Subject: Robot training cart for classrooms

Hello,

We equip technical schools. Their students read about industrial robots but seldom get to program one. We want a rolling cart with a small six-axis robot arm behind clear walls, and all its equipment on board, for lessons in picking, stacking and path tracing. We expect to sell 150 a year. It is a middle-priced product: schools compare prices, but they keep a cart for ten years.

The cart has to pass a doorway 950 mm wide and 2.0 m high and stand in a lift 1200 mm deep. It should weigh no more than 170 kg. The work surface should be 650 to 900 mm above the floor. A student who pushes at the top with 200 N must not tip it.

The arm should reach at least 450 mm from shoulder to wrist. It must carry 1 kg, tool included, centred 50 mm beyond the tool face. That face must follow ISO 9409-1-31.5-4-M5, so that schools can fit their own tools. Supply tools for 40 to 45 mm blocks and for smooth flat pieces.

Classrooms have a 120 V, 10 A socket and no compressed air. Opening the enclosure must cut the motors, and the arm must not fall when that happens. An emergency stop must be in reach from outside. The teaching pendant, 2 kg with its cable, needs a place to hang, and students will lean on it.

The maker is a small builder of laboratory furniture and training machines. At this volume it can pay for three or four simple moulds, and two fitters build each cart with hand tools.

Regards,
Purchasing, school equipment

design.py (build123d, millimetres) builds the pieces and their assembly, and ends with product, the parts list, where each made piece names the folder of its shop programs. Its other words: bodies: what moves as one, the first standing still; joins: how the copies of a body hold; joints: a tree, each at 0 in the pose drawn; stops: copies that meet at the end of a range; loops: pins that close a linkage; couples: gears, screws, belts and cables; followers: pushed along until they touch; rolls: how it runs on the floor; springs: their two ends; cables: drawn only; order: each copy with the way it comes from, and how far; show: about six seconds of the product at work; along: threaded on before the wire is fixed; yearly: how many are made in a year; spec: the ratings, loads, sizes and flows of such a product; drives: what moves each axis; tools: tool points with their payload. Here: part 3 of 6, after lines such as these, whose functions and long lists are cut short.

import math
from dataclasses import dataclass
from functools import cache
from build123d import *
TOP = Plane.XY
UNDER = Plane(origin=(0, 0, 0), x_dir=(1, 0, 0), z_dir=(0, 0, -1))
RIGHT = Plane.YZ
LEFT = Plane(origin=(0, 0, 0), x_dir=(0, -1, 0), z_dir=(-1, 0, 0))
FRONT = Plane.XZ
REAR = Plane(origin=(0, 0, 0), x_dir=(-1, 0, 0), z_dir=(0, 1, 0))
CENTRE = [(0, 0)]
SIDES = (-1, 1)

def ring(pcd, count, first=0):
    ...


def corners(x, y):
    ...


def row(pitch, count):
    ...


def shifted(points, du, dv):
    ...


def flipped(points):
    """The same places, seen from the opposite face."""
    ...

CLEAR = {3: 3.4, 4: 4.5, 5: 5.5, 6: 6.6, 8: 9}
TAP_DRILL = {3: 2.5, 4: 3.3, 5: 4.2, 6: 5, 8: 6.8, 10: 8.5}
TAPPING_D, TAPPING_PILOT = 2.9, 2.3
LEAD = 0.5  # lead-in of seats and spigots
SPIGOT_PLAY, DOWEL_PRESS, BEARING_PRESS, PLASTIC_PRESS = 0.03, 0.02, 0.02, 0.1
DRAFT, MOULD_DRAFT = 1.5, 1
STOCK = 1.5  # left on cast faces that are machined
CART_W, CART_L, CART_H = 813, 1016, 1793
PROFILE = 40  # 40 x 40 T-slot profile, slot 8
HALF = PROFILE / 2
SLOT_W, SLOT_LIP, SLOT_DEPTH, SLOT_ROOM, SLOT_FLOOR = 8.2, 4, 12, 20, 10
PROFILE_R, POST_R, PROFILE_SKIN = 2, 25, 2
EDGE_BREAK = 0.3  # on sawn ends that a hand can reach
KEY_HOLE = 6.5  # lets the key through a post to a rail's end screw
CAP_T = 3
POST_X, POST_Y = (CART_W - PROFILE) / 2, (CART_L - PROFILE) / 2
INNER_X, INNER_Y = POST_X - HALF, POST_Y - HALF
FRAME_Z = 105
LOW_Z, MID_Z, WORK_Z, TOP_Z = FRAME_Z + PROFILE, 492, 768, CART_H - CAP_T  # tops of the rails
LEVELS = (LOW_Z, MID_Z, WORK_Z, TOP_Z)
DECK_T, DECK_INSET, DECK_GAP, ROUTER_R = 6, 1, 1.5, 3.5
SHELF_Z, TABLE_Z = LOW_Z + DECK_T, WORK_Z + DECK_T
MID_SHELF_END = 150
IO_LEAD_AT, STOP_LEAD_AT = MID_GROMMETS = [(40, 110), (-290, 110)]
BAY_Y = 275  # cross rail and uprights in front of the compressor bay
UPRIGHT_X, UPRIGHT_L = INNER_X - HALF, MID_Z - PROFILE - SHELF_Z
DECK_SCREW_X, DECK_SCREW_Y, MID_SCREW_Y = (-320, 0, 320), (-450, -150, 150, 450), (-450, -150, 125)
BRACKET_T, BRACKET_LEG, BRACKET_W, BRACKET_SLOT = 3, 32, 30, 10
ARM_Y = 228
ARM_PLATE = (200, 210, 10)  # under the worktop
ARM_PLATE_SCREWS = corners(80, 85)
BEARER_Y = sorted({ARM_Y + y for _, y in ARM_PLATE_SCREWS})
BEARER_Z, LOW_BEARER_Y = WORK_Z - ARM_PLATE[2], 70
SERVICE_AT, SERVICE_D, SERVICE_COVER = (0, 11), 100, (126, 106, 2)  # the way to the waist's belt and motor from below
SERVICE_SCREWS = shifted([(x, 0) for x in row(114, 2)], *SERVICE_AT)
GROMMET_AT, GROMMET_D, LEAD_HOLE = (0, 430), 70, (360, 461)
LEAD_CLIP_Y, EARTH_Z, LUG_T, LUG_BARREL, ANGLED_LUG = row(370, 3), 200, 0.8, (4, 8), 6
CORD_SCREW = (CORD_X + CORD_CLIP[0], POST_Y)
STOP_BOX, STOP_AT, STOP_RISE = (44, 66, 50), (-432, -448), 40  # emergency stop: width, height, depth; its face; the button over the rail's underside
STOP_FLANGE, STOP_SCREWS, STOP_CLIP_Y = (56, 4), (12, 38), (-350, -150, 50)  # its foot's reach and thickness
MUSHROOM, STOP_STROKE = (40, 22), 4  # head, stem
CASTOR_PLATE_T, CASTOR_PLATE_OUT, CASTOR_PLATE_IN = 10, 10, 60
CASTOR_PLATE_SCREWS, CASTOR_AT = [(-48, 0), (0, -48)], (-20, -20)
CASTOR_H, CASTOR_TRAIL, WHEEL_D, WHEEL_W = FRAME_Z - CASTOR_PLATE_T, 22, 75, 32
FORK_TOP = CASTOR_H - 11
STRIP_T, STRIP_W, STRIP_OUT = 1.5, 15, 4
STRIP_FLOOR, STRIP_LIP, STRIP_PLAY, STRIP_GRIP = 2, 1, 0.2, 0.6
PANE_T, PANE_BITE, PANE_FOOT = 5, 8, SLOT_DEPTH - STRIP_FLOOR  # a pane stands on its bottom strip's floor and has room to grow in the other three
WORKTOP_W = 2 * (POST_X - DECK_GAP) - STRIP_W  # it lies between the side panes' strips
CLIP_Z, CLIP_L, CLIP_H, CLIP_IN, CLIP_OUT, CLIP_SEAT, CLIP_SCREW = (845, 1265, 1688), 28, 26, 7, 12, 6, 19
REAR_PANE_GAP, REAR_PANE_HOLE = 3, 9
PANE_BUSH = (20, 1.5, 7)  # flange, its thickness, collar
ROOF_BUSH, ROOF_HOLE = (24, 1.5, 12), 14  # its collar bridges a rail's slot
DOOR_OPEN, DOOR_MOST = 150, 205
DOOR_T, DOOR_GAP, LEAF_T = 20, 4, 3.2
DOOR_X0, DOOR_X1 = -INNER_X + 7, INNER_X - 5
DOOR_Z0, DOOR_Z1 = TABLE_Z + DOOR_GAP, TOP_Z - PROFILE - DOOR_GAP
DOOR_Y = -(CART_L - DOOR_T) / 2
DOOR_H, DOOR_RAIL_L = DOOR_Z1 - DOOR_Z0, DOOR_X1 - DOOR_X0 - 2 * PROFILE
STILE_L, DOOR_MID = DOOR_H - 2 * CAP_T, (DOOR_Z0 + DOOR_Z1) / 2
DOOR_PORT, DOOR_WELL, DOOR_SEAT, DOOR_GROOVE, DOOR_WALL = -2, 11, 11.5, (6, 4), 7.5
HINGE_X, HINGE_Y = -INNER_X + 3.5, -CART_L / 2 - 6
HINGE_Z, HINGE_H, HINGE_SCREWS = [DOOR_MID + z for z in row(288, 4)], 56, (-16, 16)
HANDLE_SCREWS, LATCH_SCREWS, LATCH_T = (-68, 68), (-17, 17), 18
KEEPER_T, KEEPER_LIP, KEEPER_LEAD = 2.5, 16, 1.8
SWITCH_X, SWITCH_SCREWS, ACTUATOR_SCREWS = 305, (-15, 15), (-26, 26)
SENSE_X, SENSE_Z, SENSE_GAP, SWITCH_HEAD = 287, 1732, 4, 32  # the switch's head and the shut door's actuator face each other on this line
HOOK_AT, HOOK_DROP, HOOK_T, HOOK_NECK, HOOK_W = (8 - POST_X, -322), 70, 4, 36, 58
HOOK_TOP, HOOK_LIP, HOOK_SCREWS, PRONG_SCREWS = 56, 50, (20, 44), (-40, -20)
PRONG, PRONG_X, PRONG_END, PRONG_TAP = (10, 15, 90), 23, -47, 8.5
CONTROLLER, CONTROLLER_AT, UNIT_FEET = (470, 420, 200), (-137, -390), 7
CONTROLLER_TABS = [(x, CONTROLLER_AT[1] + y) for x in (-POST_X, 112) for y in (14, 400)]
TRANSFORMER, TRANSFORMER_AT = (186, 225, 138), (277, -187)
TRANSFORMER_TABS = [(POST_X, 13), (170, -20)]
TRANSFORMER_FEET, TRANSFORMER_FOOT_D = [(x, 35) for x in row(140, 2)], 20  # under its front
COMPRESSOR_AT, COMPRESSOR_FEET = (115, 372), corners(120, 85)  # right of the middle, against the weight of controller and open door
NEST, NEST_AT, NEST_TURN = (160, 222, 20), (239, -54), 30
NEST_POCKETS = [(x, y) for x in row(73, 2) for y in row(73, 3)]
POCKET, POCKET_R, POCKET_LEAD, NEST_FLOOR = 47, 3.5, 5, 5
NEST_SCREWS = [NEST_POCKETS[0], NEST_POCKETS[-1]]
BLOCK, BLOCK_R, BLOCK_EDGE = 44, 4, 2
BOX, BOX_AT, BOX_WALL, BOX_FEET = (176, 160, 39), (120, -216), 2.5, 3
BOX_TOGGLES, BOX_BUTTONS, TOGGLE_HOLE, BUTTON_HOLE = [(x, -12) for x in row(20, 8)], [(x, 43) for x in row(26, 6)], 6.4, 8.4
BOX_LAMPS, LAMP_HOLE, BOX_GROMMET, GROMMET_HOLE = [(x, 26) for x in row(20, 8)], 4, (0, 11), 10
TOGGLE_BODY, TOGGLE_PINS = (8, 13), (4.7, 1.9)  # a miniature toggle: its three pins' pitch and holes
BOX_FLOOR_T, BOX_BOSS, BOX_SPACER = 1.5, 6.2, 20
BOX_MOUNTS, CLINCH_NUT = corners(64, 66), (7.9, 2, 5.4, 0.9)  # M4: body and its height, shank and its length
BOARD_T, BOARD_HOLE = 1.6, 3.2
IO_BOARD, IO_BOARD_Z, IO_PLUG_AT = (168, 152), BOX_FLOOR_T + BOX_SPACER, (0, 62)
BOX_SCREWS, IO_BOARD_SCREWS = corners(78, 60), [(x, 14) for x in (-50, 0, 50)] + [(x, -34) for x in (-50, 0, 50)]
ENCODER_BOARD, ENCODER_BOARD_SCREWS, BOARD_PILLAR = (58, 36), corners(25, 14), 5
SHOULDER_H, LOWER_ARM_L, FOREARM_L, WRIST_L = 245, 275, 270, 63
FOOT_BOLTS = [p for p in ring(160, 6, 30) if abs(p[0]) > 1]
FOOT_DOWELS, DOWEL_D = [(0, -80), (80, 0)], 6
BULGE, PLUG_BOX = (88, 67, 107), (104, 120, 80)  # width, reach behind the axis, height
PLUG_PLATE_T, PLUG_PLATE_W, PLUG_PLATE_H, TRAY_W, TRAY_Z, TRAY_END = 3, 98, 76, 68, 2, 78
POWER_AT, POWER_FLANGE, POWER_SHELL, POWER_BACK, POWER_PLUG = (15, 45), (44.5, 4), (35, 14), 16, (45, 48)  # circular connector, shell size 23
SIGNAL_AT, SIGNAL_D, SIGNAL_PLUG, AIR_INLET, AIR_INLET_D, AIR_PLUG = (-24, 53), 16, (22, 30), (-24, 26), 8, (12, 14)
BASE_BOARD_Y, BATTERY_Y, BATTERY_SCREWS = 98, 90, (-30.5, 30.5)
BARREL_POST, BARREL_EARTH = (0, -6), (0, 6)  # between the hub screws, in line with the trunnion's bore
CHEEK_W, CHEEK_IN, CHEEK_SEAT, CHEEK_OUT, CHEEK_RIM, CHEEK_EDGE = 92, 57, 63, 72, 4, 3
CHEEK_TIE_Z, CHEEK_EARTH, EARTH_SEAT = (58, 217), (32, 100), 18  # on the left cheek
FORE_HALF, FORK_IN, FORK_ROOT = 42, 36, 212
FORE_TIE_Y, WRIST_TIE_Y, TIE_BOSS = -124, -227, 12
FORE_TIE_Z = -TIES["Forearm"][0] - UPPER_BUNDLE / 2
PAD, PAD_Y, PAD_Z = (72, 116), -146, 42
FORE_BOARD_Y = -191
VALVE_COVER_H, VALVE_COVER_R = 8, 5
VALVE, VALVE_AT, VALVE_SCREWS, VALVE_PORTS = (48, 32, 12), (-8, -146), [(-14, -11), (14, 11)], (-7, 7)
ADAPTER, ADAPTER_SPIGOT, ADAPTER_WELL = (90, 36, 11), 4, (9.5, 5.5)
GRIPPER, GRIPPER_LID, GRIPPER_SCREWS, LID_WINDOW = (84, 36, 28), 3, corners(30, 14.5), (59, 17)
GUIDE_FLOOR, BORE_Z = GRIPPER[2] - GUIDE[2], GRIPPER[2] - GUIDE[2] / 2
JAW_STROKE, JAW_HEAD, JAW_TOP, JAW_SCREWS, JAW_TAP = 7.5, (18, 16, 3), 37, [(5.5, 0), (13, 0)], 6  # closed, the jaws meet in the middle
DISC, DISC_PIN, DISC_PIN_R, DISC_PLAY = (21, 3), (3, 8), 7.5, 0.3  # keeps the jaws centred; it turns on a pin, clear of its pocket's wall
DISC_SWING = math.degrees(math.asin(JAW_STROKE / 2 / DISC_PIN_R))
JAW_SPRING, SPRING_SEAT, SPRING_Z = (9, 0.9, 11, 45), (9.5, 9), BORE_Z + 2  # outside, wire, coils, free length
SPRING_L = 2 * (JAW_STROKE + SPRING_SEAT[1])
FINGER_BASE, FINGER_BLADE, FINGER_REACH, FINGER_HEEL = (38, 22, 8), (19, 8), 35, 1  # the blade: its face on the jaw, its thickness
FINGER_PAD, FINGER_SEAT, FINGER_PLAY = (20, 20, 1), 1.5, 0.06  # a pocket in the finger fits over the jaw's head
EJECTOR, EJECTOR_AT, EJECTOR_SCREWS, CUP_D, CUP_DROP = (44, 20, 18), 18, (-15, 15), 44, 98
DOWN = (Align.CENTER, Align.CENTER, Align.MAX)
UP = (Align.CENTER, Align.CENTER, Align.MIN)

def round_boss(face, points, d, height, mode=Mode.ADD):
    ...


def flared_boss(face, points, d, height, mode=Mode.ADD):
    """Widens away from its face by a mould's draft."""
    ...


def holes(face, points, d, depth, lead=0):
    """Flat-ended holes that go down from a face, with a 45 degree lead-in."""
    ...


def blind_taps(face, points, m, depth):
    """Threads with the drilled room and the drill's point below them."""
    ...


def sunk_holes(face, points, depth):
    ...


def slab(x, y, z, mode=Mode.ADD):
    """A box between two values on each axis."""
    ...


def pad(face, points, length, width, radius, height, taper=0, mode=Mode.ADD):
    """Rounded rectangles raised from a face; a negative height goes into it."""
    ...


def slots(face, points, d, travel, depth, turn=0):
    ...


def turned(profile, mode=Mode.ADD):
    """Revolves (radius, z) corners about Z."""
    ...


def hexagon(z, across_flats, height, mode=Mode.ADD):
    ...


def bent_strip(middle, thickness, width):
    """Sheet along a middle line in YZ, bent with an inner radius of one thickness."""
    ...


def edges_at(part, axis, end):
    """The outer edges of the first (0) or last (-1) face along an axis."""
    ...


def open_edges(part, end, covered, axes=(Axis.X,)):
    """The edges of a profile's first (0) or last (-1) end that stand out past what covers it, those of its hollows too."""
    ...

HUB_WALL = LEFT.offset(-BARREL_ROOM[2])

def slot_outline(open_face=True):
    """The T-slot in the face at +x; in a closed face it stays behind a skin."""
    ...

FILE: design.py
@cache
def frame_section(post):
    """Rails have one closed face, at +x. Posts have two, with the round corner between them."""
    void = HALF - PROFILE_SKIN - SLOT_ROOM / 2 - 2
    places = corners(HALF - PROFILE_SKIN - void / 2, HALF - PROFILE_SKIN - void / 2)
    with BuildSketch() as section:
        Rectangle(PROFILE, PROFILE)
        square = section.vertices().sort_by(lambda v: v.X + v.Y)
        fillet(square[:-1], PROFILE_R)
        fillet(section.vertices().sort_by(lambda v: v.X + v.Y)[-1], POST_R if post else PROFILE_R)
        for turn in (180, 270) if post else (90, 180, 270):
            add(slot_outline(), rotation=turn, mode=Mode.SUBTRACT)
        if post:
            with BuildSketch(mode=Mode.SUBTRACT):
                add(slot_outline(False))
                add(slot_outline(False), rotation=90)
                with Locations((HALF - POST_R, HALF - POST_R)):
                    Circle(POST_R - PROFILE_SKIN, mode=Mode.INTERSECT)
        else:
            add(slot_outline(False), mode=Mode.SUBTRACT)
        with Locations(*(places[:-1] if post else places)):
            RectangleRounded(void, void, 1, mode=Mode.SUBTRACT)
        Circle(TAP_DRILL[8] / 2, mode=Mode.SUBTRACT)
    return section.sketch


POST_L, POST_TAP, RAIL_TAP = TOP_Z - FRAME_Z, 16, 19
KEY_HOLES = [z - HALF - FRAME_Z for z in LEVELS]
KEY_SINK, KEY_LEAN = KEY_HOLE + 2 * LEAD, math.degrees(math.asin(1 - HALF / POST_R))  # their mouths lie on the round corner and are sunk square to it
KEY_MOUTHS = [Plane(Pos(HALF - POST_R, HALF - POST_R) * Rot(0, 0, turn) * RIGHT.offset(POST_R).location) for turn in (KEY_LEAN, 90 - KEY_LEAN)]


@cache
def make_post():
    with BuildPart() as post:
        extrude(frame_section(True), amount=POST_L, dir=(0, 0, 1))
        chamfer(open_edges(post, 0, CASTOR_PLATE_OUT, (Axis.X, Axis.Y)), EDGE_BREAK)
        for face in (RIGHT, REAR):
            holes(face.offset(HALF), [(0, z) for z in KEY_HOLES], KEY_HOLE, PROFILE)
        with Locations(*KEY_MOUTHS), Locations(*[(0, z) for z in KEY_HOLES]):
            Cone(0, KEY_SINK / 2, KEY_SINK / 2, align=DOWN, mode=Mode.SUBTRACT)
        holes(UNDER, CENTRE, 8, POST_TAP)
    return post.part


def rail(length, tapped=True):
    with BuildPart() as profile:
        extrude(frame_section(False), amount=length / 2, both=True)
        for face in (TOP, UNDER) if tapped else ():
            holes(face.offset(length / 2), CENTRE, 8, RAIL_TAP)
    return profile.part


@cache
def make_cross_rail():
    return rail(2 * INNER_X)


@cache
def make_side_rail():
    return rail(2 * INNER_Y)


@cache
def make_bearer():
    """Under the arm's plate it hangs lower than the rails, so that part of each end lies open."""
    with BuildPart() as bearer:
        extrude(frame_section(False), amount=INNER_X, both=True)
        for end in (0, -1):
            chamfer(open_edges(bearer, end, HALF - ARM_PLATE[2]), EDGE_BREAK)
    return bearer.part


@cache
def make_upright():
    return rail(UPRIGHT_L, tapped=False)


@cache
def make_post_cap():
    with BuildPart() as cap:
        extrude(Face(frame_section(True).face().outer_wire()), amount=CAP_T, dir=(0, 0, 1))
        chamfer(edges_at(cap, Axis.Z, -1), 1)
        round_boss(UNDER, CENTRE, TAP_DRILL[8] + PLASTIC_PRESS, 10)  # the ribs on the caps' pegs are not drawn
    return cap.part


BRACKET_LINE = [(BRACKET_T / 2, BRACKET_LEG), (BRACKET_T / 2, BRACKET_T / 2), (BRACKET_LEG, BRACKET_T / 2)]


@cache
def make_angle_bracket():
    with BuildPart() as bracket:
        bent_strip(BRACKET_LINE, BRACKET_T, BRACKET_W)
        for face in (TOP, REAR):
            slots(face.offset(BRACKET_T), [(0, HALF)], CLEAR[5], BRACKET_SLOT, BRACKET_T)
    return bracket.part


@cache
def make_castor_plate():
    """Ties a post to both rails and takes the castor's M10 stem."""
    out, reach, top = CASTOR_PLATE_OUT, CASTOR_PLATE_IN, TOP.offset(CASTOR_PLATE_T)
    with BuildPart() as plate:
        with BuildSketch():
            Polygon((out, out), (-reach, out), (-reach, -2 * out), (-2 * out, -reach), (out, -reach), align=None)
            fillet(vertices(), 8)
        extrude(amount=CASTOR_PLATE_T)
        holes(top, CENTRE, CLEAR[8], CASTOR_PLATE_T)
        holes(top, CASTOR_PLATE_SCREWS, CLEAR[5], CASTOR_PLATE_T)
        holes(top, [CASTOR_AT], 10, CASTOR_PLATE_T)
    return plate.part


@cache
def make_castor_stem():
    """Castors stand on z = 0 with their swivel on the z axis."""
    with BuildPart() as stem:
        round_boss(TOP.offset(CASTOR_H), CENTRE, 10, CASTOR_PLATE_T)
        hexagon(CASTOR_H - 5, 17, 5)
        turned(shifted([(0, 6), (19, 6), (22, 3), (22, 0.1), (6, 0.1), (6, -5.1), (12, -5.1), (12, -8), (0, -8)], 0, FORK_TOP))
    return stem.part


@cache
def make_castor_fork():
    axle = (-CASTOR_TRAIL, WHEEL_D / 2)
    with BuildPart() as fork:
        with BuildSketch(RIGHT):
            Polygon((18, FORK_TOP), (-30, FORK_TOP), (-36, FORK_TOP - 10), (axle[0] - 9, axle[1] - 7), (axle[0] + 6, axle[1] - 9), (18, FORK_TOP - 10),
                    align=None)
            fillet(vertices().group_by(Axis.Y)[0] + vertices().group_by(Axis.Y)[1], 6)
        extrude(amount=WHEEL_W / 2 + 3.5, both=True)
        slab((-WHEEL_W / 2 - 1, WHEEL_W / 2 + 1), (-60, 60), (0, FORK_TOP - 5), Mode.SUBTRACT)
        round_boss(RIGHT.offset(-WHEEL_W / 2 - 6), [axle], 8, WHEEL_W + 12)
        for face, place in ((RIGHT, [axle]), (LEFT, flipped([axle]))):
            round_boss(face.offset(WHEEL_W / 2 + 0.1), place, 13, 6)
        holes(TOP.offset(FORK_TOP), CENTRE, 12.1, 5)
    return fork.part


@cache
def make_castor_wheel():
    with BuildPart() as wheel:
        round_boss(TOP.offset(-WHEEL_W / 2), CENTRE, WHEEL_D, WHEEL_W)
        fillet(wheel.edges().filter_by(GeomType.CIRCLE), 5)
        for side in SIDES:
            turned([(10, side * WHEEL_W / 2), (27, side * WHEEL_W / 2), (25, side * (WHEEL_W / 2 - 3)), (12, side * (WHEEL_W / 2 - 3))], Mode.SUBTRACT)
        holes(TOP.offset(WHEEL_W / 2), CENTRE, 8.1, WHEEL_W)
    return wheel.part


@cache
def make_castor_pedal():
    # The pedal rocks to brake wheel and swivel; it is drawn fast to the fork
    with BuildPart() as pedal:
        with BuildSketch(RIGHT):
            Polygon(*shifted([(-30, 0), (-52, 2), (-76, -2), (-76, -7), (-50, -7), (-33, -5)], 0, FORK_TOP), align=None)
        extrude(amount=WHEEL_W / 2 + 5, both=True)
    return pedal.part


# ================================================================ cart: decks
def deck_screws(along, rear=DECK_SCREW_X):
    return [(x, -POST_Y) for x in DECK_SCREW_X] + [(x, POST_Y) for x in rear] + [(s * POST_X, y) for s in SIDES for y in along]


LOW_SCREWS, MID_SCREWS = deck_screws(DECK_SCREW_Y), deck_screws(MID_SCREW_Y, rear=())
WORK_SCREWS = deck_screws((), rear=DECK_SCREW_X[::2])
PLATE_SCREWS = shifted(ARM_PLATE_SCREWS, 0, ARM_Y)
UPRIGHT_FEET = [(s * POST_X, BAY_Y) for s in SIDES]
UNIT_TABS = CONTROLLER_TABS + TRANSFORMER_TABS + shifted(COMPRESSOR_FEET, *COMPRESSOR_AT)
NESTS = [Pos(s * NEST_AT[0], NEST_AT[1], TABLE_Z) * Rot(0, 0, s * NEST_TURN) for s in SIDES]
NEST_HOLES = [tuple((nest * Pos(*p)).position)[:2] for nest in NESTS for p in NEST_SCREWS]


def deck(screws, end=CART_L / 2 - DECK_INSET, width=CART_W - 2 * DECK_INSET):
    """A sheet that covers the rails and is notched round the posts."""
    front, notch = DECK_INSET - CART_L / 2, PROFILE + DECK_GAP
    with BuildSketch() as outline:
        with Locations((0, (front + end) / 2)):
            Rectangle(width, end - front)
        with Locations(*corners(CART_W / 2, CART_L / 2)):
            RectangleRounded(2 * notch, 2 * notch, ROUTER_R, mode=Mode.SUBTRACT)
    extrude(outline.sketch, amount=DECK_T)
    sunk_holes(TOP.offset(DECK_T), screws, DECK_T)


def make_bottom_shelf():
    with BuildPart() as shelf:
        deck(LOW_SCREWS)
        holes(TOP.offset(DECK_T), UPRIGHT_FEET + UNIT_TABS + [CORD_SCREW], CLEAR[5], DECK_T)
    return shelf.part

def make_middle_shelf():
    with BuildPart() as shelf:
        deck(MID_SCREWS, MID_SHELF_END)
        holes(TOP.offset(DECK_T), MID_GROMMETS, GROMMET_HOLE, DECK_T)
        holes(TOP.offset(DECK_T), shifted(BOX_MOUNTS, *BOX_AT), CLEAR[4], DECK_T)
    return shelf.part


def make_worktop():
    top = TOP.offset(DECK_T)
    with BuildPart() as worktop:
        deck(WORK_SCREWS + PLATE_SCREWS, width=WORKTOP_W)
        holes(top, NEST_HOLES + [(0, POST_Y), LEAD_HOLE], CLEAR[5], DECK_T)
        holes(top, shifted(FOOT_BOLTS + FOOT_DOWELS, 0, ARM_Y), CLEAR[8], DECK_T)
        holes(top, [GROMMET_AT], GROMMET_D, DECK_T)
        holes(top, shifted([SERVICE_AT], 0, ARM_Y), SERVICE_D, DECK_T)
    return worktop.part


def make_arm_plate():
    length, width, t = ARM_PLATE
    with BuildPart() as plate:
        pad(TOP, CENTRE, length, width, 8, t)
        holes(TOP.offset(t), ARM_PLATE_SCREWS, CLEAR[5], t)
        holes(TOP.offset(t), FOOT_BOLTS, 8, t)
        holes(TOP.offset(t), FOOT_DOWELS, DOWEL_D - DOWEL_PRESS, t, lead=LEAD)
        holes(TOP.offset(t), [SERVICE_AT], SERVICE_D, t)
        holes(TOP.offset(t), SERVICE_SCREWS, 4, t)
    return plate.part


def make_service_cover():
    length, width, t = SERVICE_COVER
    with BuildPart() as cover:
        pad(TOP, [SERVICE_AT], length, width, 8, t)
        holes(TOP.offset(t), SERVICE_SCREWS, CLEAR[4], t)
    return cover.part


# ================================================================ cart: enclosure and door
def strip_section():
    """A rubber channel that lines a slot; x points out of it. The pane slides in the groove, and only the two thin lips press on it."""
    wall, lip = (PANE_T + STRIP_PLAY) / 2, (PANE_T - STRIP_GRIP) / 2
    half = [(-PANE_FOOT, wall), (STRIP_T, wall), (STRIP_OUT, lip), (STRIP_OUT, lip + STRIP_LIP), (STRIP_T, wall + STRIP_LIP), (STRIP_T, STRIP_W / 2),
            (0, STRIP_W / 2), (0, SLOT_W / 2), (-SLOT_DEPTH, SLOT_W / 2)]
    with BuildSketch() as section:
        Polygon(*half, *[(x, -y) for x, y in half[::-1]], align=None)
    return section.sketch


def strip(length):
    with BuildPart() as channel:
        extrude(strip_section(), amount=length / 2, both=True)
    return channel.part


WINDOW_H, SIDE_WINDOW_H = TOP_Z - PROFILE - TABLE_Z, TOP_Z - PROFILE - WORK_Z


@cache
def make_post_strip():
    return strip(SIDE_WINDOW_H - 2 * STRIP_OUT)


@cache
def make_side_strip():
    return strip(2 * INNER_Y)


@cache
def make_stile_strip():
    return strip(DOOR_H - 2 * (PROFILE + STRIP_OUT))


@cache
def make_rail_strip():
    return strip(DOOR_RAIL_L)


def glazing(width, height):
    """A pane for an opening of this size, whose middle is at the origin."""
    with BuildPart() as pane:
        pad(TOP, [(0, (PANE_BITE - PANE_FOOT) / 2)], width + 2 * PANE_BITE, height + PANE_BITE + PANE_FOOT, 2, PANE_T)
    return pane.part


@cache
def make_side_pane():
    return glazing(2 * INNER_Y, SIDE_WINDOW_H)


def make_door_pane():
    return glazing(DOOR_RAIL_L, DOOR_H - 2 * PROFILE)


REAR_PANE_SCREWS = [(s * (INNER_X - CLIP_SCREW), z - TABLE_Z) for s in SIDES for z in CLIP_Z] + [(0, CLIP_SCREW)]


def make_rear_pane():
    with BuildPart() as pane:
        pad(TOP, [(0, WINDOW_H / 2)], 2 * (INNER_X - REAR_PANE_GAP), WINDOW_H - 2 * REAR_PANE_GAP, 4, PANE_T)
        holes(TOP.offset(PANE_T), REAR_PANE_SCREWS, REAR_PANE_HOLE, PANE_T)
    return pane.part


def make_roof_pane():
    """Lies on the top rails, notched round the posts' caps, and is screwed down in the same places as the bottom shelf."""
    notch = PROFILE + DECK_GAP
    with BuildPart() as pane:
        with BuildSketch() as outline:
            Rectangle(CART_W - 2 * DECK_INSET, CART_L - 2 * DECK_INSET)
            with Locations(*corners(CART_W / 2, CART_L / 2)):
                Rectangle(2 * notch, 2 * notch, mode=Mode.SUBTRACT)
            fillet(outline.vertices(), ROUTER_R)
        extrude(outline.sketch, amount=PANE_T)
        holes(TOP.offset(PANE_T), LOW_SCREWS, ROOF_HOLE, PANE_T)
    return pane.part


@cache
def make_pane_bush(size=PANE_BUSH):
    """Its collar takes the screw's force, so that the pane is held but free to grow."""
    flange, t, collar = size
    with BuildPart() as bush:
        round_boss(TOP, CENTRE, flange, t)
        round_boss(UNDER, CENTRE, collar, PANE_T)
        holes(TOP.offset(t), CENTRE, 5.3, t + PANE_T)
    return bush.part


@cache
def make_pane_clip():
    with BuildPart() as clip:
        slab((-CLIP_L / 2, CLIP_L / 2), (-CLIP_IN, CLIP_OUT), (0, CLIP_H))
        fillet(edges_at(clip, Axis.Z, -1).filter_by(Axis.Y), 3)
        holes(TOP.offset(CLIP_H), CENTRE, 9, CLIP_H - CLIP_SEAT)
        holes(TOP.offset(CLIP_H), CENTRE, CLEAR[5], CLIP_H)
        holes(REAR.offset(CLIP_OUT), [(0, CLIP_SCREW)], 5, CLIP_OUT)  # its captive steel nut is drawn as a thread in the block
    return clip.part


@cache
def door_section():
    """40 x 20, with the pane's groove at +x, a groove in one face and an M6 screw port."""
    with BuildSketch() as section:
        RectangleRounded(PROFILE, DOOR_T, PROFILE_R)
        with Locations((HALF, 0)):
            Rectangle(2 * SLOT_DEPTH, SLOT_W, mode=Mode.SUBTRACT)
        with Locations((0, -DOOR_T / 2)):
            Rectangle(DOOR_GROOVE[0], 2 * DOOR_GROOVE[1], mode=Mode.SUBTRACT)
        with Locations(((DOOR_WALL + DOOR_SEAT) / 2 - HALF, 0)):
            RectangleRounded(DOOR_SEAT - DOOR_WALL, DOOR_T - 5, 1, mode=Mode.SUBTRACT)
        with Locations((DOOR_PORT, 0)):
            Circle(TAP_DRILL[6] / 2, mode=Mode.SUBTRACT)
    return section.sketch


DOOR_CORNERS = [s * (DOOR_H / 2 - HALF - DOOR_PORT) for s in SIDES]
HINGE_TAPS = [z + dz - DOOR_MID for z in HINGE_Z for dz in HINGE_SCREWS]
DOOR_SOLID, DOOR_TAP, WEB_TAP = 5.5, 17, 7.5  # the line of the thick web; the depth of the threads in ports and web
ACTUATOR_AT = (SENSE_Z - DOOR_Z1 + HALF, SENSE_X - (DOOR_X0 + DOOR_X1) / 2)  # on the top rail's inner face
ACTUATOR_TAPS = shifted([(0, z) for z in ACTUATOR_SCREWS], *ACTUATOR_AT)


def stile():
    extrude(door_section(), amount=STILE_L / 2, both=True)
    holes(LEFT.offset(HALF), [(0, z) for z in DOOR_CORNERS], DOOR_WELL, DOOR_WALL + 1)
    holes(LEFT.offset(HALF), [(0, z) for z in DOOR_CORNERS], CLEAR[6], PROFILE)


def make_hinge_stile():
    with BuildPart() as profile:
        stile()
        holes(LEFT.offset(HALF), [(0, z) for z in HINGE_TAPS], 5, DOOR_WALL + 1)
    return profile.part


def make_latch_stile():
    with BuildPart() as profile:
        stile()
        holes(FRONT.offset(DOOR_T / 2), [(0, z) for z in HANDLE_SCREWS], CLEAR[5], DOOR_T)
        blind_taps(FRONT.offset(DOOR_T / 2), [(DOOR_SOLID, z) for z in LATCH_SCREWS], 3, WEB_TAP)
    return profile.part


@cache
def make_stile_cap():
    with BuildPart() as cap:
        pad(TOP, CENTRE, PROFILE, DOOR_T, PROFILE_R, CAP_T)
        chamfer(edges_at(cap, Axis.Z, -1), 1)
        round_boss(UNDER, [(DOOR_PORT, 0)], TAP_DRILL[6] + PLASTIC_PRESS, 8)
    return cap.part


def door_rail(profile):
    extrude(door_section(), amount=DOOR_RAIL_L / 2, both=True)
    chamfer(edges_at(profile, Axis.Z, 0) + edges_at(profile, Axis.Z, -1), EDGE_BREAK)
    for face in (TOP, UNDER):
        holes(face.offset(DOOR_RAIL_L / 2), [(DOOR_PORT, 0)], 6, DOOR_TAP)


def make_door_bottom_rail():
    with BuildPart() as profile:
        door_rail(profile)
    return profile.part


def make_door_top_rail():
    with BuildPart() as profile:
        door_rail(profile)
        blind_taps(REAR.offset(DOOR_T / 2), ACTUATOR_TAPS, 3, WEB_TAP)
    return profile.part


@cache
def make_post_leaf():
    """The hinge's pin is on the z axis; this leaf has the pin and the two outer knuckles."""
    back = -INNER_X - HINGE_X
    with BuildPart() as leaf:
        slab((back, back + LEAF_T), (0, -POST_Y - HINGE_Y + 10), (-HINGE_H / 2, HINGE_H / 2))
        round_boss(TOP.offset(-HINGE_H / 2), CENTRE, 10, HINGE_H)
        holes(TOP.offset(HINGE_H / 4), CENTRE, 11, HINGE_H / 2)
        round_boss(TOP.offset(-HINGE_H / 2), CENTRE, 5, HINGE_H)
        sunk_holes(RIGHT.offset(back + LEAF_T), [(-POST_Y - HINGE_Y, z) for z in HINGE_SCREWS], LEAF_T)
    return leaf.part


@cache
def make_door_leaf():
    back = DOOR_X0 - HINGE_X
    with BuildPart() as leaf:
        slab((back - LEAF_T, back), (5.5, DOOR_Y - HINGE_Y + 9), (-HINGE_H / 2, HINGE_H / 2))
        slab((back - LEAF_T, back), (0, 6), (0.1 - HINGE_H / 4, HINGE_H / 4 - 0.1))
        round_boss(TOP.offset(0.1 - HINGE_H / 4), CENTRE, 10, HINGE_H / 2 - 0.2)
        holes(TOP.offset(HINGE_H / 4), CENTRE, 5.1, HINGE_H / 2)
        sunk_holes(LEFT.offset(LEAF_T - back), [(HINGE_Y - DOOR_Y, z) for z in HINGE_SCREWS], LEAF_T)
    return leaf.part


def make_handle():
    reach = HANDLE_SCREWS[1]
    with BuildPart() as handle:
        with BuildSketch(RIGHT):
            RectangleRounded(2 * reach + 24, 84, 18)
            RectangleRounded(2 * reach - 20, 56, 10, mode=Mode.SUBTRACT)
            split(bisect_by=Plane.XZ, keep=Keep.BOTTOM)
        extrude(amount=10, both=True)
        fillet(handle.edges().filter_by(lambda e: e.center().Z > 1 and abs(e.center().X) > 9), 3)
        holes(UNDER, [(0, y) for y in HANDLE_SCREWS], 5, 13)
    return handle.part


def latch_core(mode):
    """The body's headed core, which keeps the magnet's cage."""
    slab((-8, -1), (-12, 12), (5, 10), mode)
    slab((-12, -8), (-16, 16), (3, 12), mode)


def make_latch_magnet():
    """On the stile's inner face, with x towards the pane."""
    with BuildPart() as latch:
        pad(TOP, [(-9.5, 0)], 17, 44, 2, LATCH_T)
        for y in row(11, 3):  # the seams between its pole plates
            slab((-HALF, -8), (y - 0.75, y + 0.75), (LATCH_T - 1, LATCH_T), Mode.SUBTRACT)
        latch_core(Mode.SUBTRACT)
    return latch.part


def make_latch_body():
    with BuildPart() as latch:
        slab((-1, HALF), (-23, 23), (0, LATCH_T - 3))
        latch_core(Mode.ADD)
        holes(TOP.offset(LATCH_T - 3), [(DOOR_SOLID, y) for y in LATCH_SCREWS], 6.5, LATCH_T - 7)
        holes(TOP.offset(LATCH_T - 3), [(DOOR_SOLID, y) for y in LATCH_SCREWS], CLEAR[3], LATCH_T)
    return latch.part


def make_latch_keeper():
    """On the post's inner face, with y towards the inside; the closed door's latch lies against its lip."""
    with BuildPart() as keeper:
        slab((-27, 27), (-8, LATCH_T + 3), (0, KEEPER_T))
        chamfer(edges_at(keeper, Axis.Z, -1).sort_by(Axis.Y)[0], KEEPER_LEAD)
        slab((-27, 27), (-3.9, 3.9), (-0.9, 0))
        slab((-12, 12), (LATCH_T, LATCH_T + 3), (0, KEEPER_LIP))
        sunk_holes(TOP.offset(KEEPER_T), [(x, 0) for x in HINGE_SCREWS], KEEPER_T + 0.9)
    return keeper.part


HEAD_AT = (SWITCH_X - SENSE_X, SENSE_Z - TOP_Z + HALF)


def make_interlock_base():
    """Hangs from the inner slot of the top rail; y is up."""
    with BuildPart() as switch:
        slab((-28, 34), (-HALF, 10), (0, 4))
        slab((-28, HEAD_AT[0] - SWITCH_HEAD / 2), (HEAD_AT[1] - SWITCH_HEAD / 2, -HALF), (0, 26))
        holes(TOP.offset(4), [(x, 0) for x in SWITCH_SCREWS], CLEAR[5], 4)
    return switch.part


def make_interlock_head():
    with BuildPart() as head:
        pad(TOP, [HEAD_AT], SWITCH_HEAD, SWITCH_HEAD, 3, 26)
    return head.part


def make_interlock_actuator():
    with BuildPart() as actuator:
        pad(TOP, CENTRE, 64, 14, 4, 4)
        pad(TOP, CENTRE, 40, 18, 3, PROFILE - DOOR_T - SENSE_GAP)
        holes(TOP.offset(4), [(x, 0) for x in ACTUATOR_SCREWS], CLEAR[3], 4)
    return actuator.part


def make_stop_station():
    """Stands outside the left front post on a foot under the worktop's rail, clear of the door's swing. The button faces the front, along z; y is up."""
    (width, height, depth), (reach, t) = STOP_BOX, STOP_FLANGE
    with BuildPart() as box:
        pad(TOP, [(0, height / 2 - t)], width, height, 4, -depth)
        slab((0, reach), (-t, 0), (-depth, 0))
        holes(REAR, [(POST_X + STOP_AT[0], -z) for z in STOP_SCREWS], CLEAR[5], t)
        holes(TOP, [(0, STOP_RISE)], MUSHROOM[1] + 0.1, 8)
        holes(TOP.offset(-8), [(0, STOP_RISE)], MUSHROOM[1] + 4.2, 2 + STOP_STROKE)
    return box.part


def make_stop_button():
    """The box's face is at z = 0."""
    head, stem = MUSHROOM
    with BuildPart() as button:
        turned([(0, -10), (stem / 2 + 2, -10), (stem / 2 + 2, -8), (stem / 2, -8), (stem / 2, 14), (head / 2, 14), (head / 2, 26), (0, 26)])
        fillet(edges_at(button, Axis.Z, -1), 6)
    return button.part


HOOK_LINE = [(HOOK_TOP, -HOOK_T / 2), (0, -HOOK_T / 2), (0, HOOK_T / 2 - HOOK_DROP), (-HOOK_LIP, HOOK_T / 2 - HOOK_DROP)]
HOOK_PRONG_SCREWS = [(s * PRONG_X, y) for s in SIDES for y in PRONG_SCREWS]


def make_pendant_hook():
    lip = TOP.offset(HOOK_T - HOOK_DROP)
    with BuildPart() as hook:
        bent_strip(HOOK_LINE, HOOK_T, HOOK_NECK)
        pad(lip, [(0, -HOOK_LIP / 2 - 5)], HOOK_W, HOOK_LIP - 10, 3, -HOOK_T)
        holes(TOP, [(-POST_X - HOOK_AT[0], y) for y in HOOK_SCREWS], CLEAR[5], HOOK_T)
        holes(lip, HOOK_PRONG_SCREWS, CLEAR[4], HOOK_T)
    return hook.part


@cache
def make_hook_prong():
    width, height, length = PRONG
    with BuildPart() as prong:
        slab((-width / 2, width / 2), (PRONG_END, PRONG_END + length), (-height, 0))
        blind_taps(TOP, [(0, y) for y in PRONG_SCREWS], 4, PRONG_TAP)
    return prong.part


# ================================================================ equipment; each unit's origin is under the middle of its front, but the compressor's is under its own middle
def hold_down_tabs(points, origin, half):
    for x, y in shifted(points, -origin[0], -origin[1]):
        side = math.copysign(1, x)
        slab((side * (half - 20), x + side * 8), (y - 11, y + 11), (0, BRACKET_T))
        slab((side * (half - 20), side * (half + 2)), (y - 11, y + 11), (0, 28))
        holes(TOP.offset(BRACKET_T), [(x, y)], CLEAR[5], BRACKET_T)


def make_controller_case():
    width, depth, height = CONTROLLER
    with BuildPart() as case:
        slab((-width / 2, width / 2), (0, depth - 2), (UNIT_FEET, UNIT_FEET + height))
        fillet(case.edges().filter_by(Axis.Y), 3)
        hold_down_tabs(CONTROLLER_TABS, CONTROLLER_AT, width / 2)
        for k in range(9):
            slab((-190 + 16 * k, -184 + 16 * k), (depth - 5, depth), (50, 170), Mode.SUBTRACT)
    return case.part


CONTROLLER_FACE, CONTROLLER_PLATES = FRONT.offset(2), FRONT.offset(3)
SLOT_COVERS, GRILLE_AT, BREAKER_AT, RAIL_AT = [x + 125 for x in row(41, 4)], (-191, 114), (-110, 139), (104, 172)
CONTROLLER_SCREWS = [  # face, places
    (CONTROLLER_FACE, [(x, z) for x in (-227, -88, 88, 227) for z in (16, 200)] + [(-28, 36)]),
    (CONTROLLER_PLATES, [(x, z) for x in SLOT_COVERS for z in (28, 74, 148)] + shifted(corners(27, 44), *BREAKER_AT) + [(2, 62), (213, 59)]),
    (CONTROLLER_PLATES.offset(10), shifted([(x, 0) for x in row(186, 2)], *RAIL_AT)),
    *[(face.offset(CONTROLLER[0] / 2), [(side * 14, z) for z in (35, 194)]) for face, side in zip((LEFT, RIGHT), SIDES)],
]


def make_controller_front():
    """The framed fan grille, the plates of breaker and rail, the slot covers and the earth stud."""
    width, _, height = CONTROLLER
    with BuildPart() as front:
        slab((-width / 2, width / 2), (-2, 0), (UNIT_FEET + 3, UNIT_FEET + height))
        pad(CONTROLLER_FACE, [GRILLE_AT], 76, 150, 2, 1)
        pad(CONTROLLER_PLATES, shifted([(x, z) for x in row(11, 6) for z in row(47, 3)], *GRILLE_AT), 7, 42, 2, -3, mode=Mode.SUBTRACT)
        pad(CONTROLLER_FACE, [BREAKER_AT], 76, 102, 2, 1)
        pad(CONTROLLER_FACE, [(108, 176)], 218, 38, 2, 1)
        pad(CONTROLLER_FACE, [(x, 88) for x in SLOT_COVERS], 39, 134, 1, 1)
        pad(CONTROLLER_FACE, [(213, 88)], 10, 134, 1, 1)
        pad(CONTROLLER_FACE, [(18, 55)], 46, 48, 1, 1)
        round_boss(CONTROLLER_FACE, [(-17, 44)], 9, 6)
    return front.part


@cache
def make_controller_screw():
    # Only its head is drawn
    with BuildPart() as head:
        turned([(0, 0), (3.5, 0), (3.5, 1.4), (2.3, 2.5), (0, 2.5)])
        slab((-1.7, 1.7), (-0.4, 0.4), (1, 3), Mode.SUBTRACT)
        slab((-0.4, 0.4), (-1.7, 1.7), (1, 3), Mode.SUBTRACT)
    return head.part


def make_controller_breaker():
    with BuildPart() as breaker:
        pad(CONTROLLER_PLATES, [BREAKER_AT], 58, 46, 3, 7)
    return breaker.part


def make_controller_lever():
    with BuildPart() as lever:
        pad(CONTROLLER_PLATES.offset(7), shifted([BREAKER_AT], 0, 9), 16, 13, 3, 7)
    return lever.part


def make_controller_rail():
    with BuildPart() as bar:
        pad(CONTROLLER_PLATES, [RAIL_AT], 200, 24, 3, 10)
    return bar.part


@cache
def make_controller_plug(d, length):
    with BuildPart() as plug:
        turned([(0, 0), (d / 2, 0), (d / 2, 0.5 * length), (0.4 * d, 0.55 * length), (0.4 * d, length), (0, length)])
    return plug.part


def make_controller_inlet():
    """The angled power plug."""
    with BuildPart() as plug:
        round_boss(CONTROLLER_FACE, [(-114, 67)], 32, 16)
        round_boss(CONTROLLER_FACE, [(-114, 67)], 24, 52)
        round_boss(TOP.offset(36), [(-114, -43)], 20, 31)
    return plug.part


def make_controller_connector():
    with BuildPart() as plug:
        pad(CONTROLLER_PLATES, [(162, 45)], 46, 20, 3, 24)
    return plug.part


def make_transformer_case():
    width, depth, height = TRANSFORMER
    with BuildPart() as case:
        slab((-width / 2, width / 2), (0, depth), (UNIT_FEET, UNIT_FEET + height))
        fillet(case.edges().filter_by(Axis.Y), 3)
        with BuildSketch(REAR.offset(18)), Locations((0, UNIT_FEET + height / 2)):  # the seam between front and hood
            Rectangle(width + 2, height + 2)
            RectangleRounded(width - 2, height - 2, 2, mode=Mode.SUBTRACT)
        extrude(amount=1.5, mode=Mode.SUBTRACT)
        hold_down_tabs(TRANSFORMER_TABS, TRANSFORMER_AT, width / 2)
        round_boss(TOP, TRANSFORMER_FEET, TRANSFORMER_FOOT_D, UNIT_FEET)
        pad(LEFT.offset(width / 2), [(y - depth / 2 - 20, 85) for y in row(12, 12)], 5, 90, 2, -45, mode=Mode.SUBTRACT)  # cooling slots
    return case.part


def make_transformer_grip():
    with BuildPart() as grip:
        face = RIGHT.offset(TRANSFORMER[0] / 2)
        pad(face, [(TRANSFORMER[1] / 2, 92)], 104, 62, 4, 3)
        pad(face.offset(3), [(TRANSFORMER[1] / 2, 92)], 84, 42, 4, -2, mode=Mode.SUBTRACT)
    return grip.part


@cache
def make_transformer_socket(width, height):
    with BuildPart() as socket:
        pad(TOP, CENTRE, width, height, 2, 4)
    return socket.part


def make_mains_plug():
    with BuildPart() as plug:
        pad(TOP, CENTRE, 34, 30, 5, 62, taper=1.5)
    return plug.part


def make_compressor_tank():
    with BuildPart() as tank:
        round_boss(RIGHT.offset(-190), [(0, 90)], 140, 380)
        fillet(tank.edges().filter_by(GeomType.CIRCLE), 45)
        for x in sorted({x for x, _ in COMPRESSOR_FEET}):
            slab((x - 14, x + 14), (-96, 96), (0, BRACKET_T))
            slab((x - 14, x + 14), (-45, 45), (0, 45))
        slab((-100, 100), (-50, 50), (135, 165))
        holes(TOP.offset(BRACKET_T), COMPRESSOR_FEET, CLEAR[5], BRACKET_T)
    return tank.part


def make_compressor_pump():
    with BuildPart() as pump:
        pad(TOP.offset(165), [(-15, 0)], 170, 130, 60, 125)
        fillet(edges_at(pump, Axis.Z, -1), 40)
    return pump.part


def make_compressor_regulator():
    with BuildPart() as regulator:
        round_boss(TOP.offset(165), [(88, 30)], 24, 40)
        pad(TOP.offset(205), [(96, 30)], 40, 40, 4, 36)
        round_boss(TOP.offset(241), [(96, 30)], 28, 28)
    return regulator.part


# ================================================================ teaching kit
@cache
def make_nest():
    length, width, height = NEST
    top = TOP.offset(height)
    with BuildPart() as nest:
        pad(TOP, CENTRE, length, width, 3, height)
        pad(top, NEST_POCKETS, POCKET, POCKET, POCKET_R, NEST_FLOOR - height, mode=Mode.SUBTRACT)
        chamfer([edge for mouth in nest.faces().sort_by(Axis.Z)[-1].inner_wires() for edge in mouth.edges()], POCKET_LEAD)
        sunk_holes(TOP.offset(NEST_FLOOR), NEST_SCREWS, NEST_FLOOR)
    return nest.part


@cache
def make_block():
    with BuildPart() as block:
        pad(TOP, CENTRE, BLOCK, BLOCK, BLOCK_R, BLOCK)
        chamfer(edges_at(block, Axis.Z, 0) + edges_at(block, Axis.Z, -1), BLOCK_EDGE)
    return block.part


def box_wall(turn):
    """The case's drafted front, or with a half turn its back."""
    return Plane(Rot(0, 0, turn) * Pos(0, -BOX[1] / 2, 0) * Rot(90 - MOULD_DRAFT, 0, 0))


def io_shell(inset):
    length, width, height = BOX
    with BuildPart() as shell:
        pad(TOP, CENTRE, length - 2 * inset, width - 2 * inset, 4.5 - inset, height - inset, taper=MOULD_DRAFT)
        fillet(edges_at(shell, Axis.Z, -1), 3.5 - inset)
    return shell.part


@cache
def io_moulding():
    board_top = IO_BOARD_Z + BOARD_T
    with BuildPart() as case:
        add(io_shell(0))
        add(io_shell(BOX_WALL), mode=Mode.SUBTRACT)
        flared_boss(TOP.offset(board_top), BOX_SCREWS + IO_BOARD_SCREWS, BOX_BOSS, BOX[2] - BOX_WALL - board_top)
        round_boss(TOP.offset(board_top), BOX_SCREWS + IO_BOARD_SCREWS, TAPPING_PILOT, BOX[2] - BOX_WALL - board_top, Mode.SUBTRACT)
    return case.part


def make_io_case():
    with BuildPart() as case:
        add(io_moulding())
        holes(TOP.offset(BOX[2]), BOX_TOGGLES, TOGGLE_HOLE, BOX_WALL)
        holes(TOP.offset(BOX[2]), BOX_BUTTONS, BUTTON_HOLE, BOX_WALL)
        holes(box_wall(0), BOX_LAMPS, LAMP_HOLE, 2 * BOX_WALL)
        holes(box_wall(180), [BOX_GROMMET], GROMMET_HOLE, 2 * BOX_WALL)
    return case.part


def make_io_floor():
    with BuildPart() as floor:
        pad(TOP, CENTRE, BOX[0] - 2 * BOX_WALL - 1, BOX[1] - 2 * BOX_WALL - 1, 2, BOX_FLOOR_T)
        holes(TOP.offset(BOX_FLOOR_T), BOX_SCREWS, CLEAR[3], BOX_FLOOR_T)
        holes(TOP.offset(BOX_FLOOR_T), BOX_MOUNTS, CLINCH_NUT[2], BOX_FLOOR_T)
    return floor.part


def make_io_board():
    with BuildPart() as board:
        pad(TOP, CENTRE, *IO_BOARD, 3, BOARD_T)
        holes(TOP.offset(BOARD_T), BOX_SCREWS + IO_BOARD_SCREWS, BOARD_HOLE, BOARD_T)
        holes(TOP.offset(BOARD_T), [p for y in row(TOGGLE_PINS[0], 3) for p in shifted(BOX_TOGGLES, 0, y)], TOGGLE_PINS[1], BOARD_T)
    return board.part


SWITCH_H = BOX[2] - BOX_WALL - IO_BOARD_Z - BOARD_T - 0.5
TOGGLE_PIVOT, TOGGLE_THROW, BUTTON_BODY, BUTTON_STROKE = SWITCH_H + 5, 12, 8, 1.5


@cache
def make_toggle():
    with BuildPart() as toggle:
        Box(*TOGGLE_BODY, SWITCH_H, align=UP)
        round_boss(TOP.offset(SWITCH_H), CENTRE, 6, 7)
        round_boss(TOP.offset(TOGGLE_PIVOT), CENTRE, 3.1, 2, Mode.SUBTRACT)
        with Locations((0, 0, TOGGLE_PIVOT)):
            Sphere(1.95, mode=Mode.SUBTRACT)
    return toggle.part


@cache
def make_toggle_lever():
    """Its ball is at the origin."""
    with BuildPart() as lever:
        Sphere(1.9)
        Cone(1.2, 1.6, 12, align=UP)
    return lever.part


@cache
def make_push_button():
    with BuildPart() as button:
        slab((-6, 6), (-6, 6), (0, BUTTON_BODY))
        holes(TOP.offset(BUTTON_BODY), CENTRE, 4.1, 4)
        holes(TOP.offset(4), CENTRE, 6.2, 1 + BUTTON_STROKE)
    return button.part


@cache
def make_button_plunger():
    with BuildPart() as plunger:
        round_boss(TOP.offset(3), CENTRE, 6, 1)
        round_boss(TOP.offset(4), CENTRE, 4, BUTTON_BODY)
        round_boss(TOP.offset(BUTTON_BODY + BUTTON_STROKE), CENTRE, 7.8, SWITCH_H)
        fillet(edges_at(plunger, Axis.Z, -1), 1.5)
    return plunger.part


@cache
def make_lamp_lens():
    shank = (LAMP_HOLE + PLASTIC_PRESS) / 2  # its crush ribs are drawn as a plain shank
    with BuildPart() as lens:
        turned([(0, -BOX_WALL), (shank, -BOX_WALL), (shank, 0), (2.7, 0), (2.7, 0.6), (1.5, 1.6), (0, 1.8)])
    return lens.part


# ================================================================ places
def frame(origin, z_dir, x_dir):
    return Plane(origin=origin, x_dir=x_dir, z_dir=z_dir).location


def on(place, face, points=CENTRE):
    return [place * face.location * Pos(u, v) for u, v in points]


def raised(places, height):
    return [place * Pos(0, 0, height) for place in places]


EAST, NORTH, ZENITH = Vector(1, 0, 0), Vector(0, 1, 0), Vector(0, 0, 1)
FLOOR = Location()

POSTS = [Pos(x * POST_X, y * POST_Y, FRAME_Z) * Rot(0, 0, turn) for x, y, turn in ((-1, -1, 180), (1, -1, 270), (1, 1, 0), (-1, 1, 90))]
CROSS_RAILS = [frame((0, s * POST_Y, z - HALF), EAST, s * NORTH) for z in LEVELS for s in SIDES if (z, s) != (MID_Z, 1)]
SIDE_RAILS = [frame((s * POST_X, 0, z - HALF), NORTH, s * EAST) for z in LEVELS for s in SIDES]
CROSSINGS = [(BAY_Y, MID_Z), (LOW_BEARER_Y, LOW_Z)]
BEARERS = [frame((0, y, BEARER_Z - HALF), EAST, -ZENITH) for y in BEARER_Y] + [frame((0, y, z - HALF), EAST, ZENITH) for y, z in CROSSINGS]
UPRIGHTS = [frame((s * UPRIGHT_X, BAY_Y, SHELF_Z + UPRIGHT_L / 2), ZENITH, -NORTH) for s in SIDES]
RAIL_ENDS = [on(place, face.offset(half + SLOT_LIP))[0] for places, half in ((CROSS_RAILS, INNER_X), (SIDE_RAILS, INNER_Y)) for place in places
             for face in (TOP, UNDER)]
CASTOR_PLATES = raised(POSTS, -CASTOR_PLATE_T)
CASTORS = [Pos(*tuple((plate * Pos(*CASTOR_AT)).position)[:2]) for plate in CASTOR_PLATES]
WHEELS = [on(castor, RIGHT, [(-CASTOR_TRAIL, WHEEL_D / 2)])[0] for castor in CASTORS]


def top_slots(points, z):
    return [frame((x, y, z), ZENITH, NORTH if abs(x) == POST_X else EAST) for x, y in points]


def corner_bracket(corner, first, second, step=0):
    """A bracket in the corner between two faces with these normals, and a place on each face's slot."""
    corner, lift = Vector(corner), step * ZENITH
    return frame(corner, first, second.cross(first)), frame(corner + HALF * second + lift, first, second), frame(corner + HALF * first - lift, second, first)


BEARER_STEP = (WORK_Z - BEARER_Z) / 2
BRACKETS = [corner_bracket((s * INNER_X, y + side * HALF, WORK_Z - HALF - BEARER_STEP), -s * EAST, side * NORTH, BEARER_STEP)
            for y, side in zip(BEARER_Y, SIDES) for s in SIDES]
BRACKETS += [corner_bracket((s * INNER_X, y + HALF, z - HALF), -s * EAST, NORTH) for y, z in CROSSINGS for s in SIDES]
BRACKETS += [corner_bracket((s * (INNER_X - PROFILE), BAY_Y, MID_Z - PROFILE), -s * EAST, -ZENITH) for s in SIDES]
FOOT_BRACKETS = [corner_bracket((s * INNER_X, BAY_Y, SHELF_Z), s * EAST, ZENITH) for s in SIDES]
BRACKET_SLOTS = [slot for _, *pair in BRACKETS for slot in pair] + [slot for _, slot, _ in FOOT_BRACKETS]
SHELF_SLOTS = top_slots(UPRIGHT_FEET + [p for p in UNIT_TABS if abs(p[0]) == POST_X] + [CORD_SCREW], LOW_Z)
SHELF_BOLTS = [p for p in UNIT_TABS if abs(p[0]) != POST_X]
SHELF_NUTS = [Pos(x, y, z) * UNDER.location for points, z in ((SHELF_BOLTS, LOW_Z), (NEST_HOLES, WORK_Z)) for x, y in points]
DECK_SLOTS = {name: top_slots(points, z)
              for name, points, z in (("low", LOW_SCREWS, LOW_Z), ("mid", MID_SCREWS, MID_Z), ("work", WORK_SCREWS, WORK_Z), ("plate", PLATE_SCREWS, BEARER_Z),
                                      ("roof", LOW_SCREWS, TOP_Z))}
CASTOR_SLOTS = [post * frame((x, y, 0), -ZENITH, Vector(x, y).normalized()) for post in POSTS for x, y in CASTOR_PLATE_SCREWS]
SERVICE = Pos(0, ARM_Y, BEARER_Z - SERVICE_COVER[2])
HOOK = Pos(*HOOK_AT, WORK_Z - PROFILE)
HOOK_SLOTS = [frame((-POST_X, HOOK_AT[1] + y, WORK_Z - PROFILE), -ZENITH, NORTH) for y in HOOK_SCREWS]
POST_CLIPS = [frame((s * INNER_X, POST_Y, z), -s * EAST, s * ZENITH) for s in SIDES for z in CLIP_Z]
TABLE_CLIP = Pos(0, POST_Y, TABLE_Z)
HINGE_SLOTS = [frame((-INNER_X, -POST_Y, z + dz), EAST, ZENITH) for z in HINGE_Z for dz in HINGE_SCREWS]
KEEPER = frame((INNER_X, -POST_Y, DOOR_MID), -EAST, ZENITH)
KEEPER_SLOTS = on(KEEPER, TOP, [(x, 0) for x in HINGE_SCREWS])
INTERLOCK = on(Pos(SWITCH_X, -INNER_Y, TOP_Z - HALF), REAR)[0]
INTERLOCK_SLOTS = on(INTERLOCK, TOP, [(x, 0) for x in SWITCH_SCREWS])
STOP_STATION = on(Pos(*STOP_AT, WORK_Z - PROFILE), FRONT)[0]
STOP_BUTTON = STOP_STATION * Pos(0, STOP_RISE)
STOP_SLOTS = [frame((-POST_X, STOP_AT[1] + y, WORK_Z - PROFILE), -ZENITH, NORTH) for y in STOP_SCREWS]
STOP_CLIPS = [frame((-INNER_X, y, WORK_Z - HALF), EAST, NORTH) for y in STOP_CLIP_Y]
FRAME_EARTH = frame((INNER_X - PROFILE, BAY_Y, EARTH_Z), -EAST, ZENITH)
LEAD_CLIPS = [frame((INNER_X, y, TOP_Z - HALF), -EAST, NORTH) for y in LEAD_CLIP_Y]
SLOT_NUTS = [*BRACKET_SLOTS, *SHELF_SLOTS, *sum(DECK_SLOTS.values(), []), *CASTOR_SLOTS, *HOOK_SLOTS, *POST_CLIPS, *raised([TABLE_CLIP], -DECK_T),
             *HINGE_SLOTS, *KEEPER_SLOTS, *INTERLOCK_SLOTS, *STOP_SLOTS, FRAME_EARTH]

SIDE_WINDOW_Z = WORK_Z + SIDE_WINDOW_H / 2
POST_STRIPS = [frame((x, y, SIDE_WINDOW_Z), ZENITH, -math.copysign(1, y) * NORTH) for x, y in corners(POST_X, INNER_Y)]
SIDE_STRIPS = [frame((s * POST_X, 0, SIDE_WINDOW_Z + end * SIDE_WINDOW_H / 2), NORTH, -end * ZENITH) for end in SIDES for s in SIDES]
SIDE_PANES = [on(Pos(s * POST_X, 0, SIDE_WINDOW_Z), RIGHT.offset(-PANE_T / 2))[0] for s in SIDES]
REAR_PANE = on(Pos(0, 0, TABLE_Z), REAR.offset(POST_Y + CLIP_OUT))[0]
PANE_BUSHES = on(REAR_PANE, TOP.offset(PANE_T), REAR_PANE_SCREWS)
ROOF_BUSHES = raised(DECK_SLOTS["roof"], PANE_T)

DOOR = Pos(HINGE_X, HINGE_Y) * Rot(0, 0, -DOOR_OPEN) * Pos(-HINGE_X, -HINGE_Y)
HINGE_STILE = DOOR * Pos(DOOR_X0 + HALF, DOOR_Y, DOOR_MID)
LATCH_STILE = DOOR * Pos(DOOR_X1 - HALF, DOOR_Y, DOOR_MID) * Rot(0, 0, 180)
STILE_ENDS = [on(place, face.offset(STILE_L / 2))[0] for face in (TOP, UNDER) for place in (HINGE_STILE, LATCH_STILE)]
DOOR_BOTTOM = DOOR * frame(((DOOR_X0 + DOOR_X1) / 2, DOOR_Y, DOOR_Z0 + HALF), EAST, ZENITH)
DOOR_TOP = DOOR * frame(((DOOR_X0 + DOOR_X1) / 2, DOOR_Y, DOOR_Z1 - HALF), EAST, -ZENITH)
DOOR_PANE = on(DOOR * Pos((DOOR_X0 + DOOR_X1) / 2, DOOR_Y, DOOR_MID), FRONT.offset(-PANE_T / 2))[0]
LATCH, HANDLE = on(LATCH_STILE, FRONT.offset(DOOR_T / 2))[0], on(LATCH_STILE, REAR.offset(DOOR_T / 2))[0]

ACTUATOR = on(DOOR_TOP, REAR.offset(DOOR_T / 2), [ACTUATOR_AT])[0] * Rot(0, 0, 90)
HINGES = [Pos(HINGE_X, HINGE_Y, z) for z in HINGE_Z]

CABINET, STEP_UP, COMPRESSOR = (Pos(*p, SHELF_Z) for p in (CONTROLLER_AT, TRANSFORMER_AT, COMPRESSOR_AT))
IO_BOX = Pos(*BOX_AT, MID_Z + DECK_T + BOX_FEET)
IO_FEET = on(IO_BOX, TOP.offset(-BOX_FEET), BOX_MOUNTS)
CONTROLLER_HEADS = [place for face, points in CONTROLLER_SCREWS for place in on(CABINET, face, points)]
TOGGLES, BUTTONS = (on(IO_BOX, TOP.offset(IO_BOARD_Z + BOARD_T), points) for points in (BOX_TOGGLES, BOX_BUTTONS))
LEVERS = [place * Rot(-TOGGLE_THROW / 2, 0, 0) for place in raised(TOGGLES, TOGGLE_PIVOT)]

BASE = Pos(0, ARM_Y, TABLE_Z)
SHOULDER = BASE * Pos(0, 0, SHOULDER_H)
ELBOW = SHOULDER * Pos(0, 0, LOWER_ARM_L)
WRIST = ELBOW * Pos(0, -FOREARM_L, 0)
FLANGE = on(WRIST, FRONT.offset(WRIST_L))[0]
HAND = FLANGE * Pos(0, 0, ADAPTER[2])
JAWS = [HAND * Rot(0, 0, turn) * Pos(JAW_STROKE, 0, 0) for turn in (0, 180)]
PISTONS = [on(HAND, face.offset(GRIPPER[0] / 2), [(0, BORE_Z)])[0] for face in (RIGHT, LEFT)]
PISTON_FITTINGS = [HAND * frame((s * GRIPPER[0] / 2, 0, BORE_Z), s * EAST, (0, -1, -1)) for s in (1, -1)]
CENTRING = HAND * Pos(0, 0, GUIDE_FLOOR - DISC[1]) * Rot(0, 0, 90 - DISC_SWING)
DISC_PINS = on(CENTRING, TOP, ring(2 * DISC_PIN_R, 2))
FINGER_PADS = [on(jaw, LEFT.offset(-FINGER_BLADE[0]), [(0, JAW_TOP + FINGER_REACH - FINGER_PAD[1] / 2 - 1)])[0] for jaw in JAWS]
SPRING = on(HAND, RIGHT.offset(-SPRING_L / 2), [(0, SPRING_Z)])[0]
VACUUM = on(HAND, FRONT.offset(GRIPPER[1] / 2), [(0, EJECTOR_AT)])[0]
VALVE_DECK = ELBOW * Pos(*VALVE_AT, PAD_Z + VALVE_COVER_H)
PLUG_FACE = REAR.offset(PLUG_BOX[1] + PLUG_PLATE_T)
POWER_SOCKET, SIGNAL_SOCKET, AIR_SOCKET = on(BASE, PLUG_FACE, [POWER_AT, SIGNAL_AT, AIR_INLET])
BOARD_SEATS = [BASE * Pos(0, BASE_BOARD_Y, TRAY_Z + PLUG_PLATE_T), on(ELBOW, LEFT.offset(FORE_HALF), [(-FORE_BOARD_Y, 0)])[0]]
BOARD_TOPS = [place for seat in BOARD_SEATS for place in on(seat, TOP.offset(BOARD_PILLAR + BOARD_T), ENCODER_BOARD_SCREWS)]
CHEEK_POSTS = on(SHOULDER, LEFT.offset(CHEEK_SEAT + STOCK), [(0, z) for z in CHEEK_TIE_Z])
TIE_POSTS = {
    "Base": BOARD_TOPS[0], "Turret": on(SHOULDER, HUB_WALL, [BARREL_POST])[0], "Shoulder": CHEEK_POSTS[0], "Lower arm": CHEEK_POSTS[1],
    "Elbow": on(ELBOW, HUB_WALL, [BARREL_POST])[0] * Rot(0, 0, 90), "Forearm": ELBOW * Pos(0, FORE_TIE_Y, FORE_TIE_Z),
    "Wrist": ELBOW * frame((-FORE_HALF, WRIST_TIE_Y, 0), -EAST, ZENITH),
}
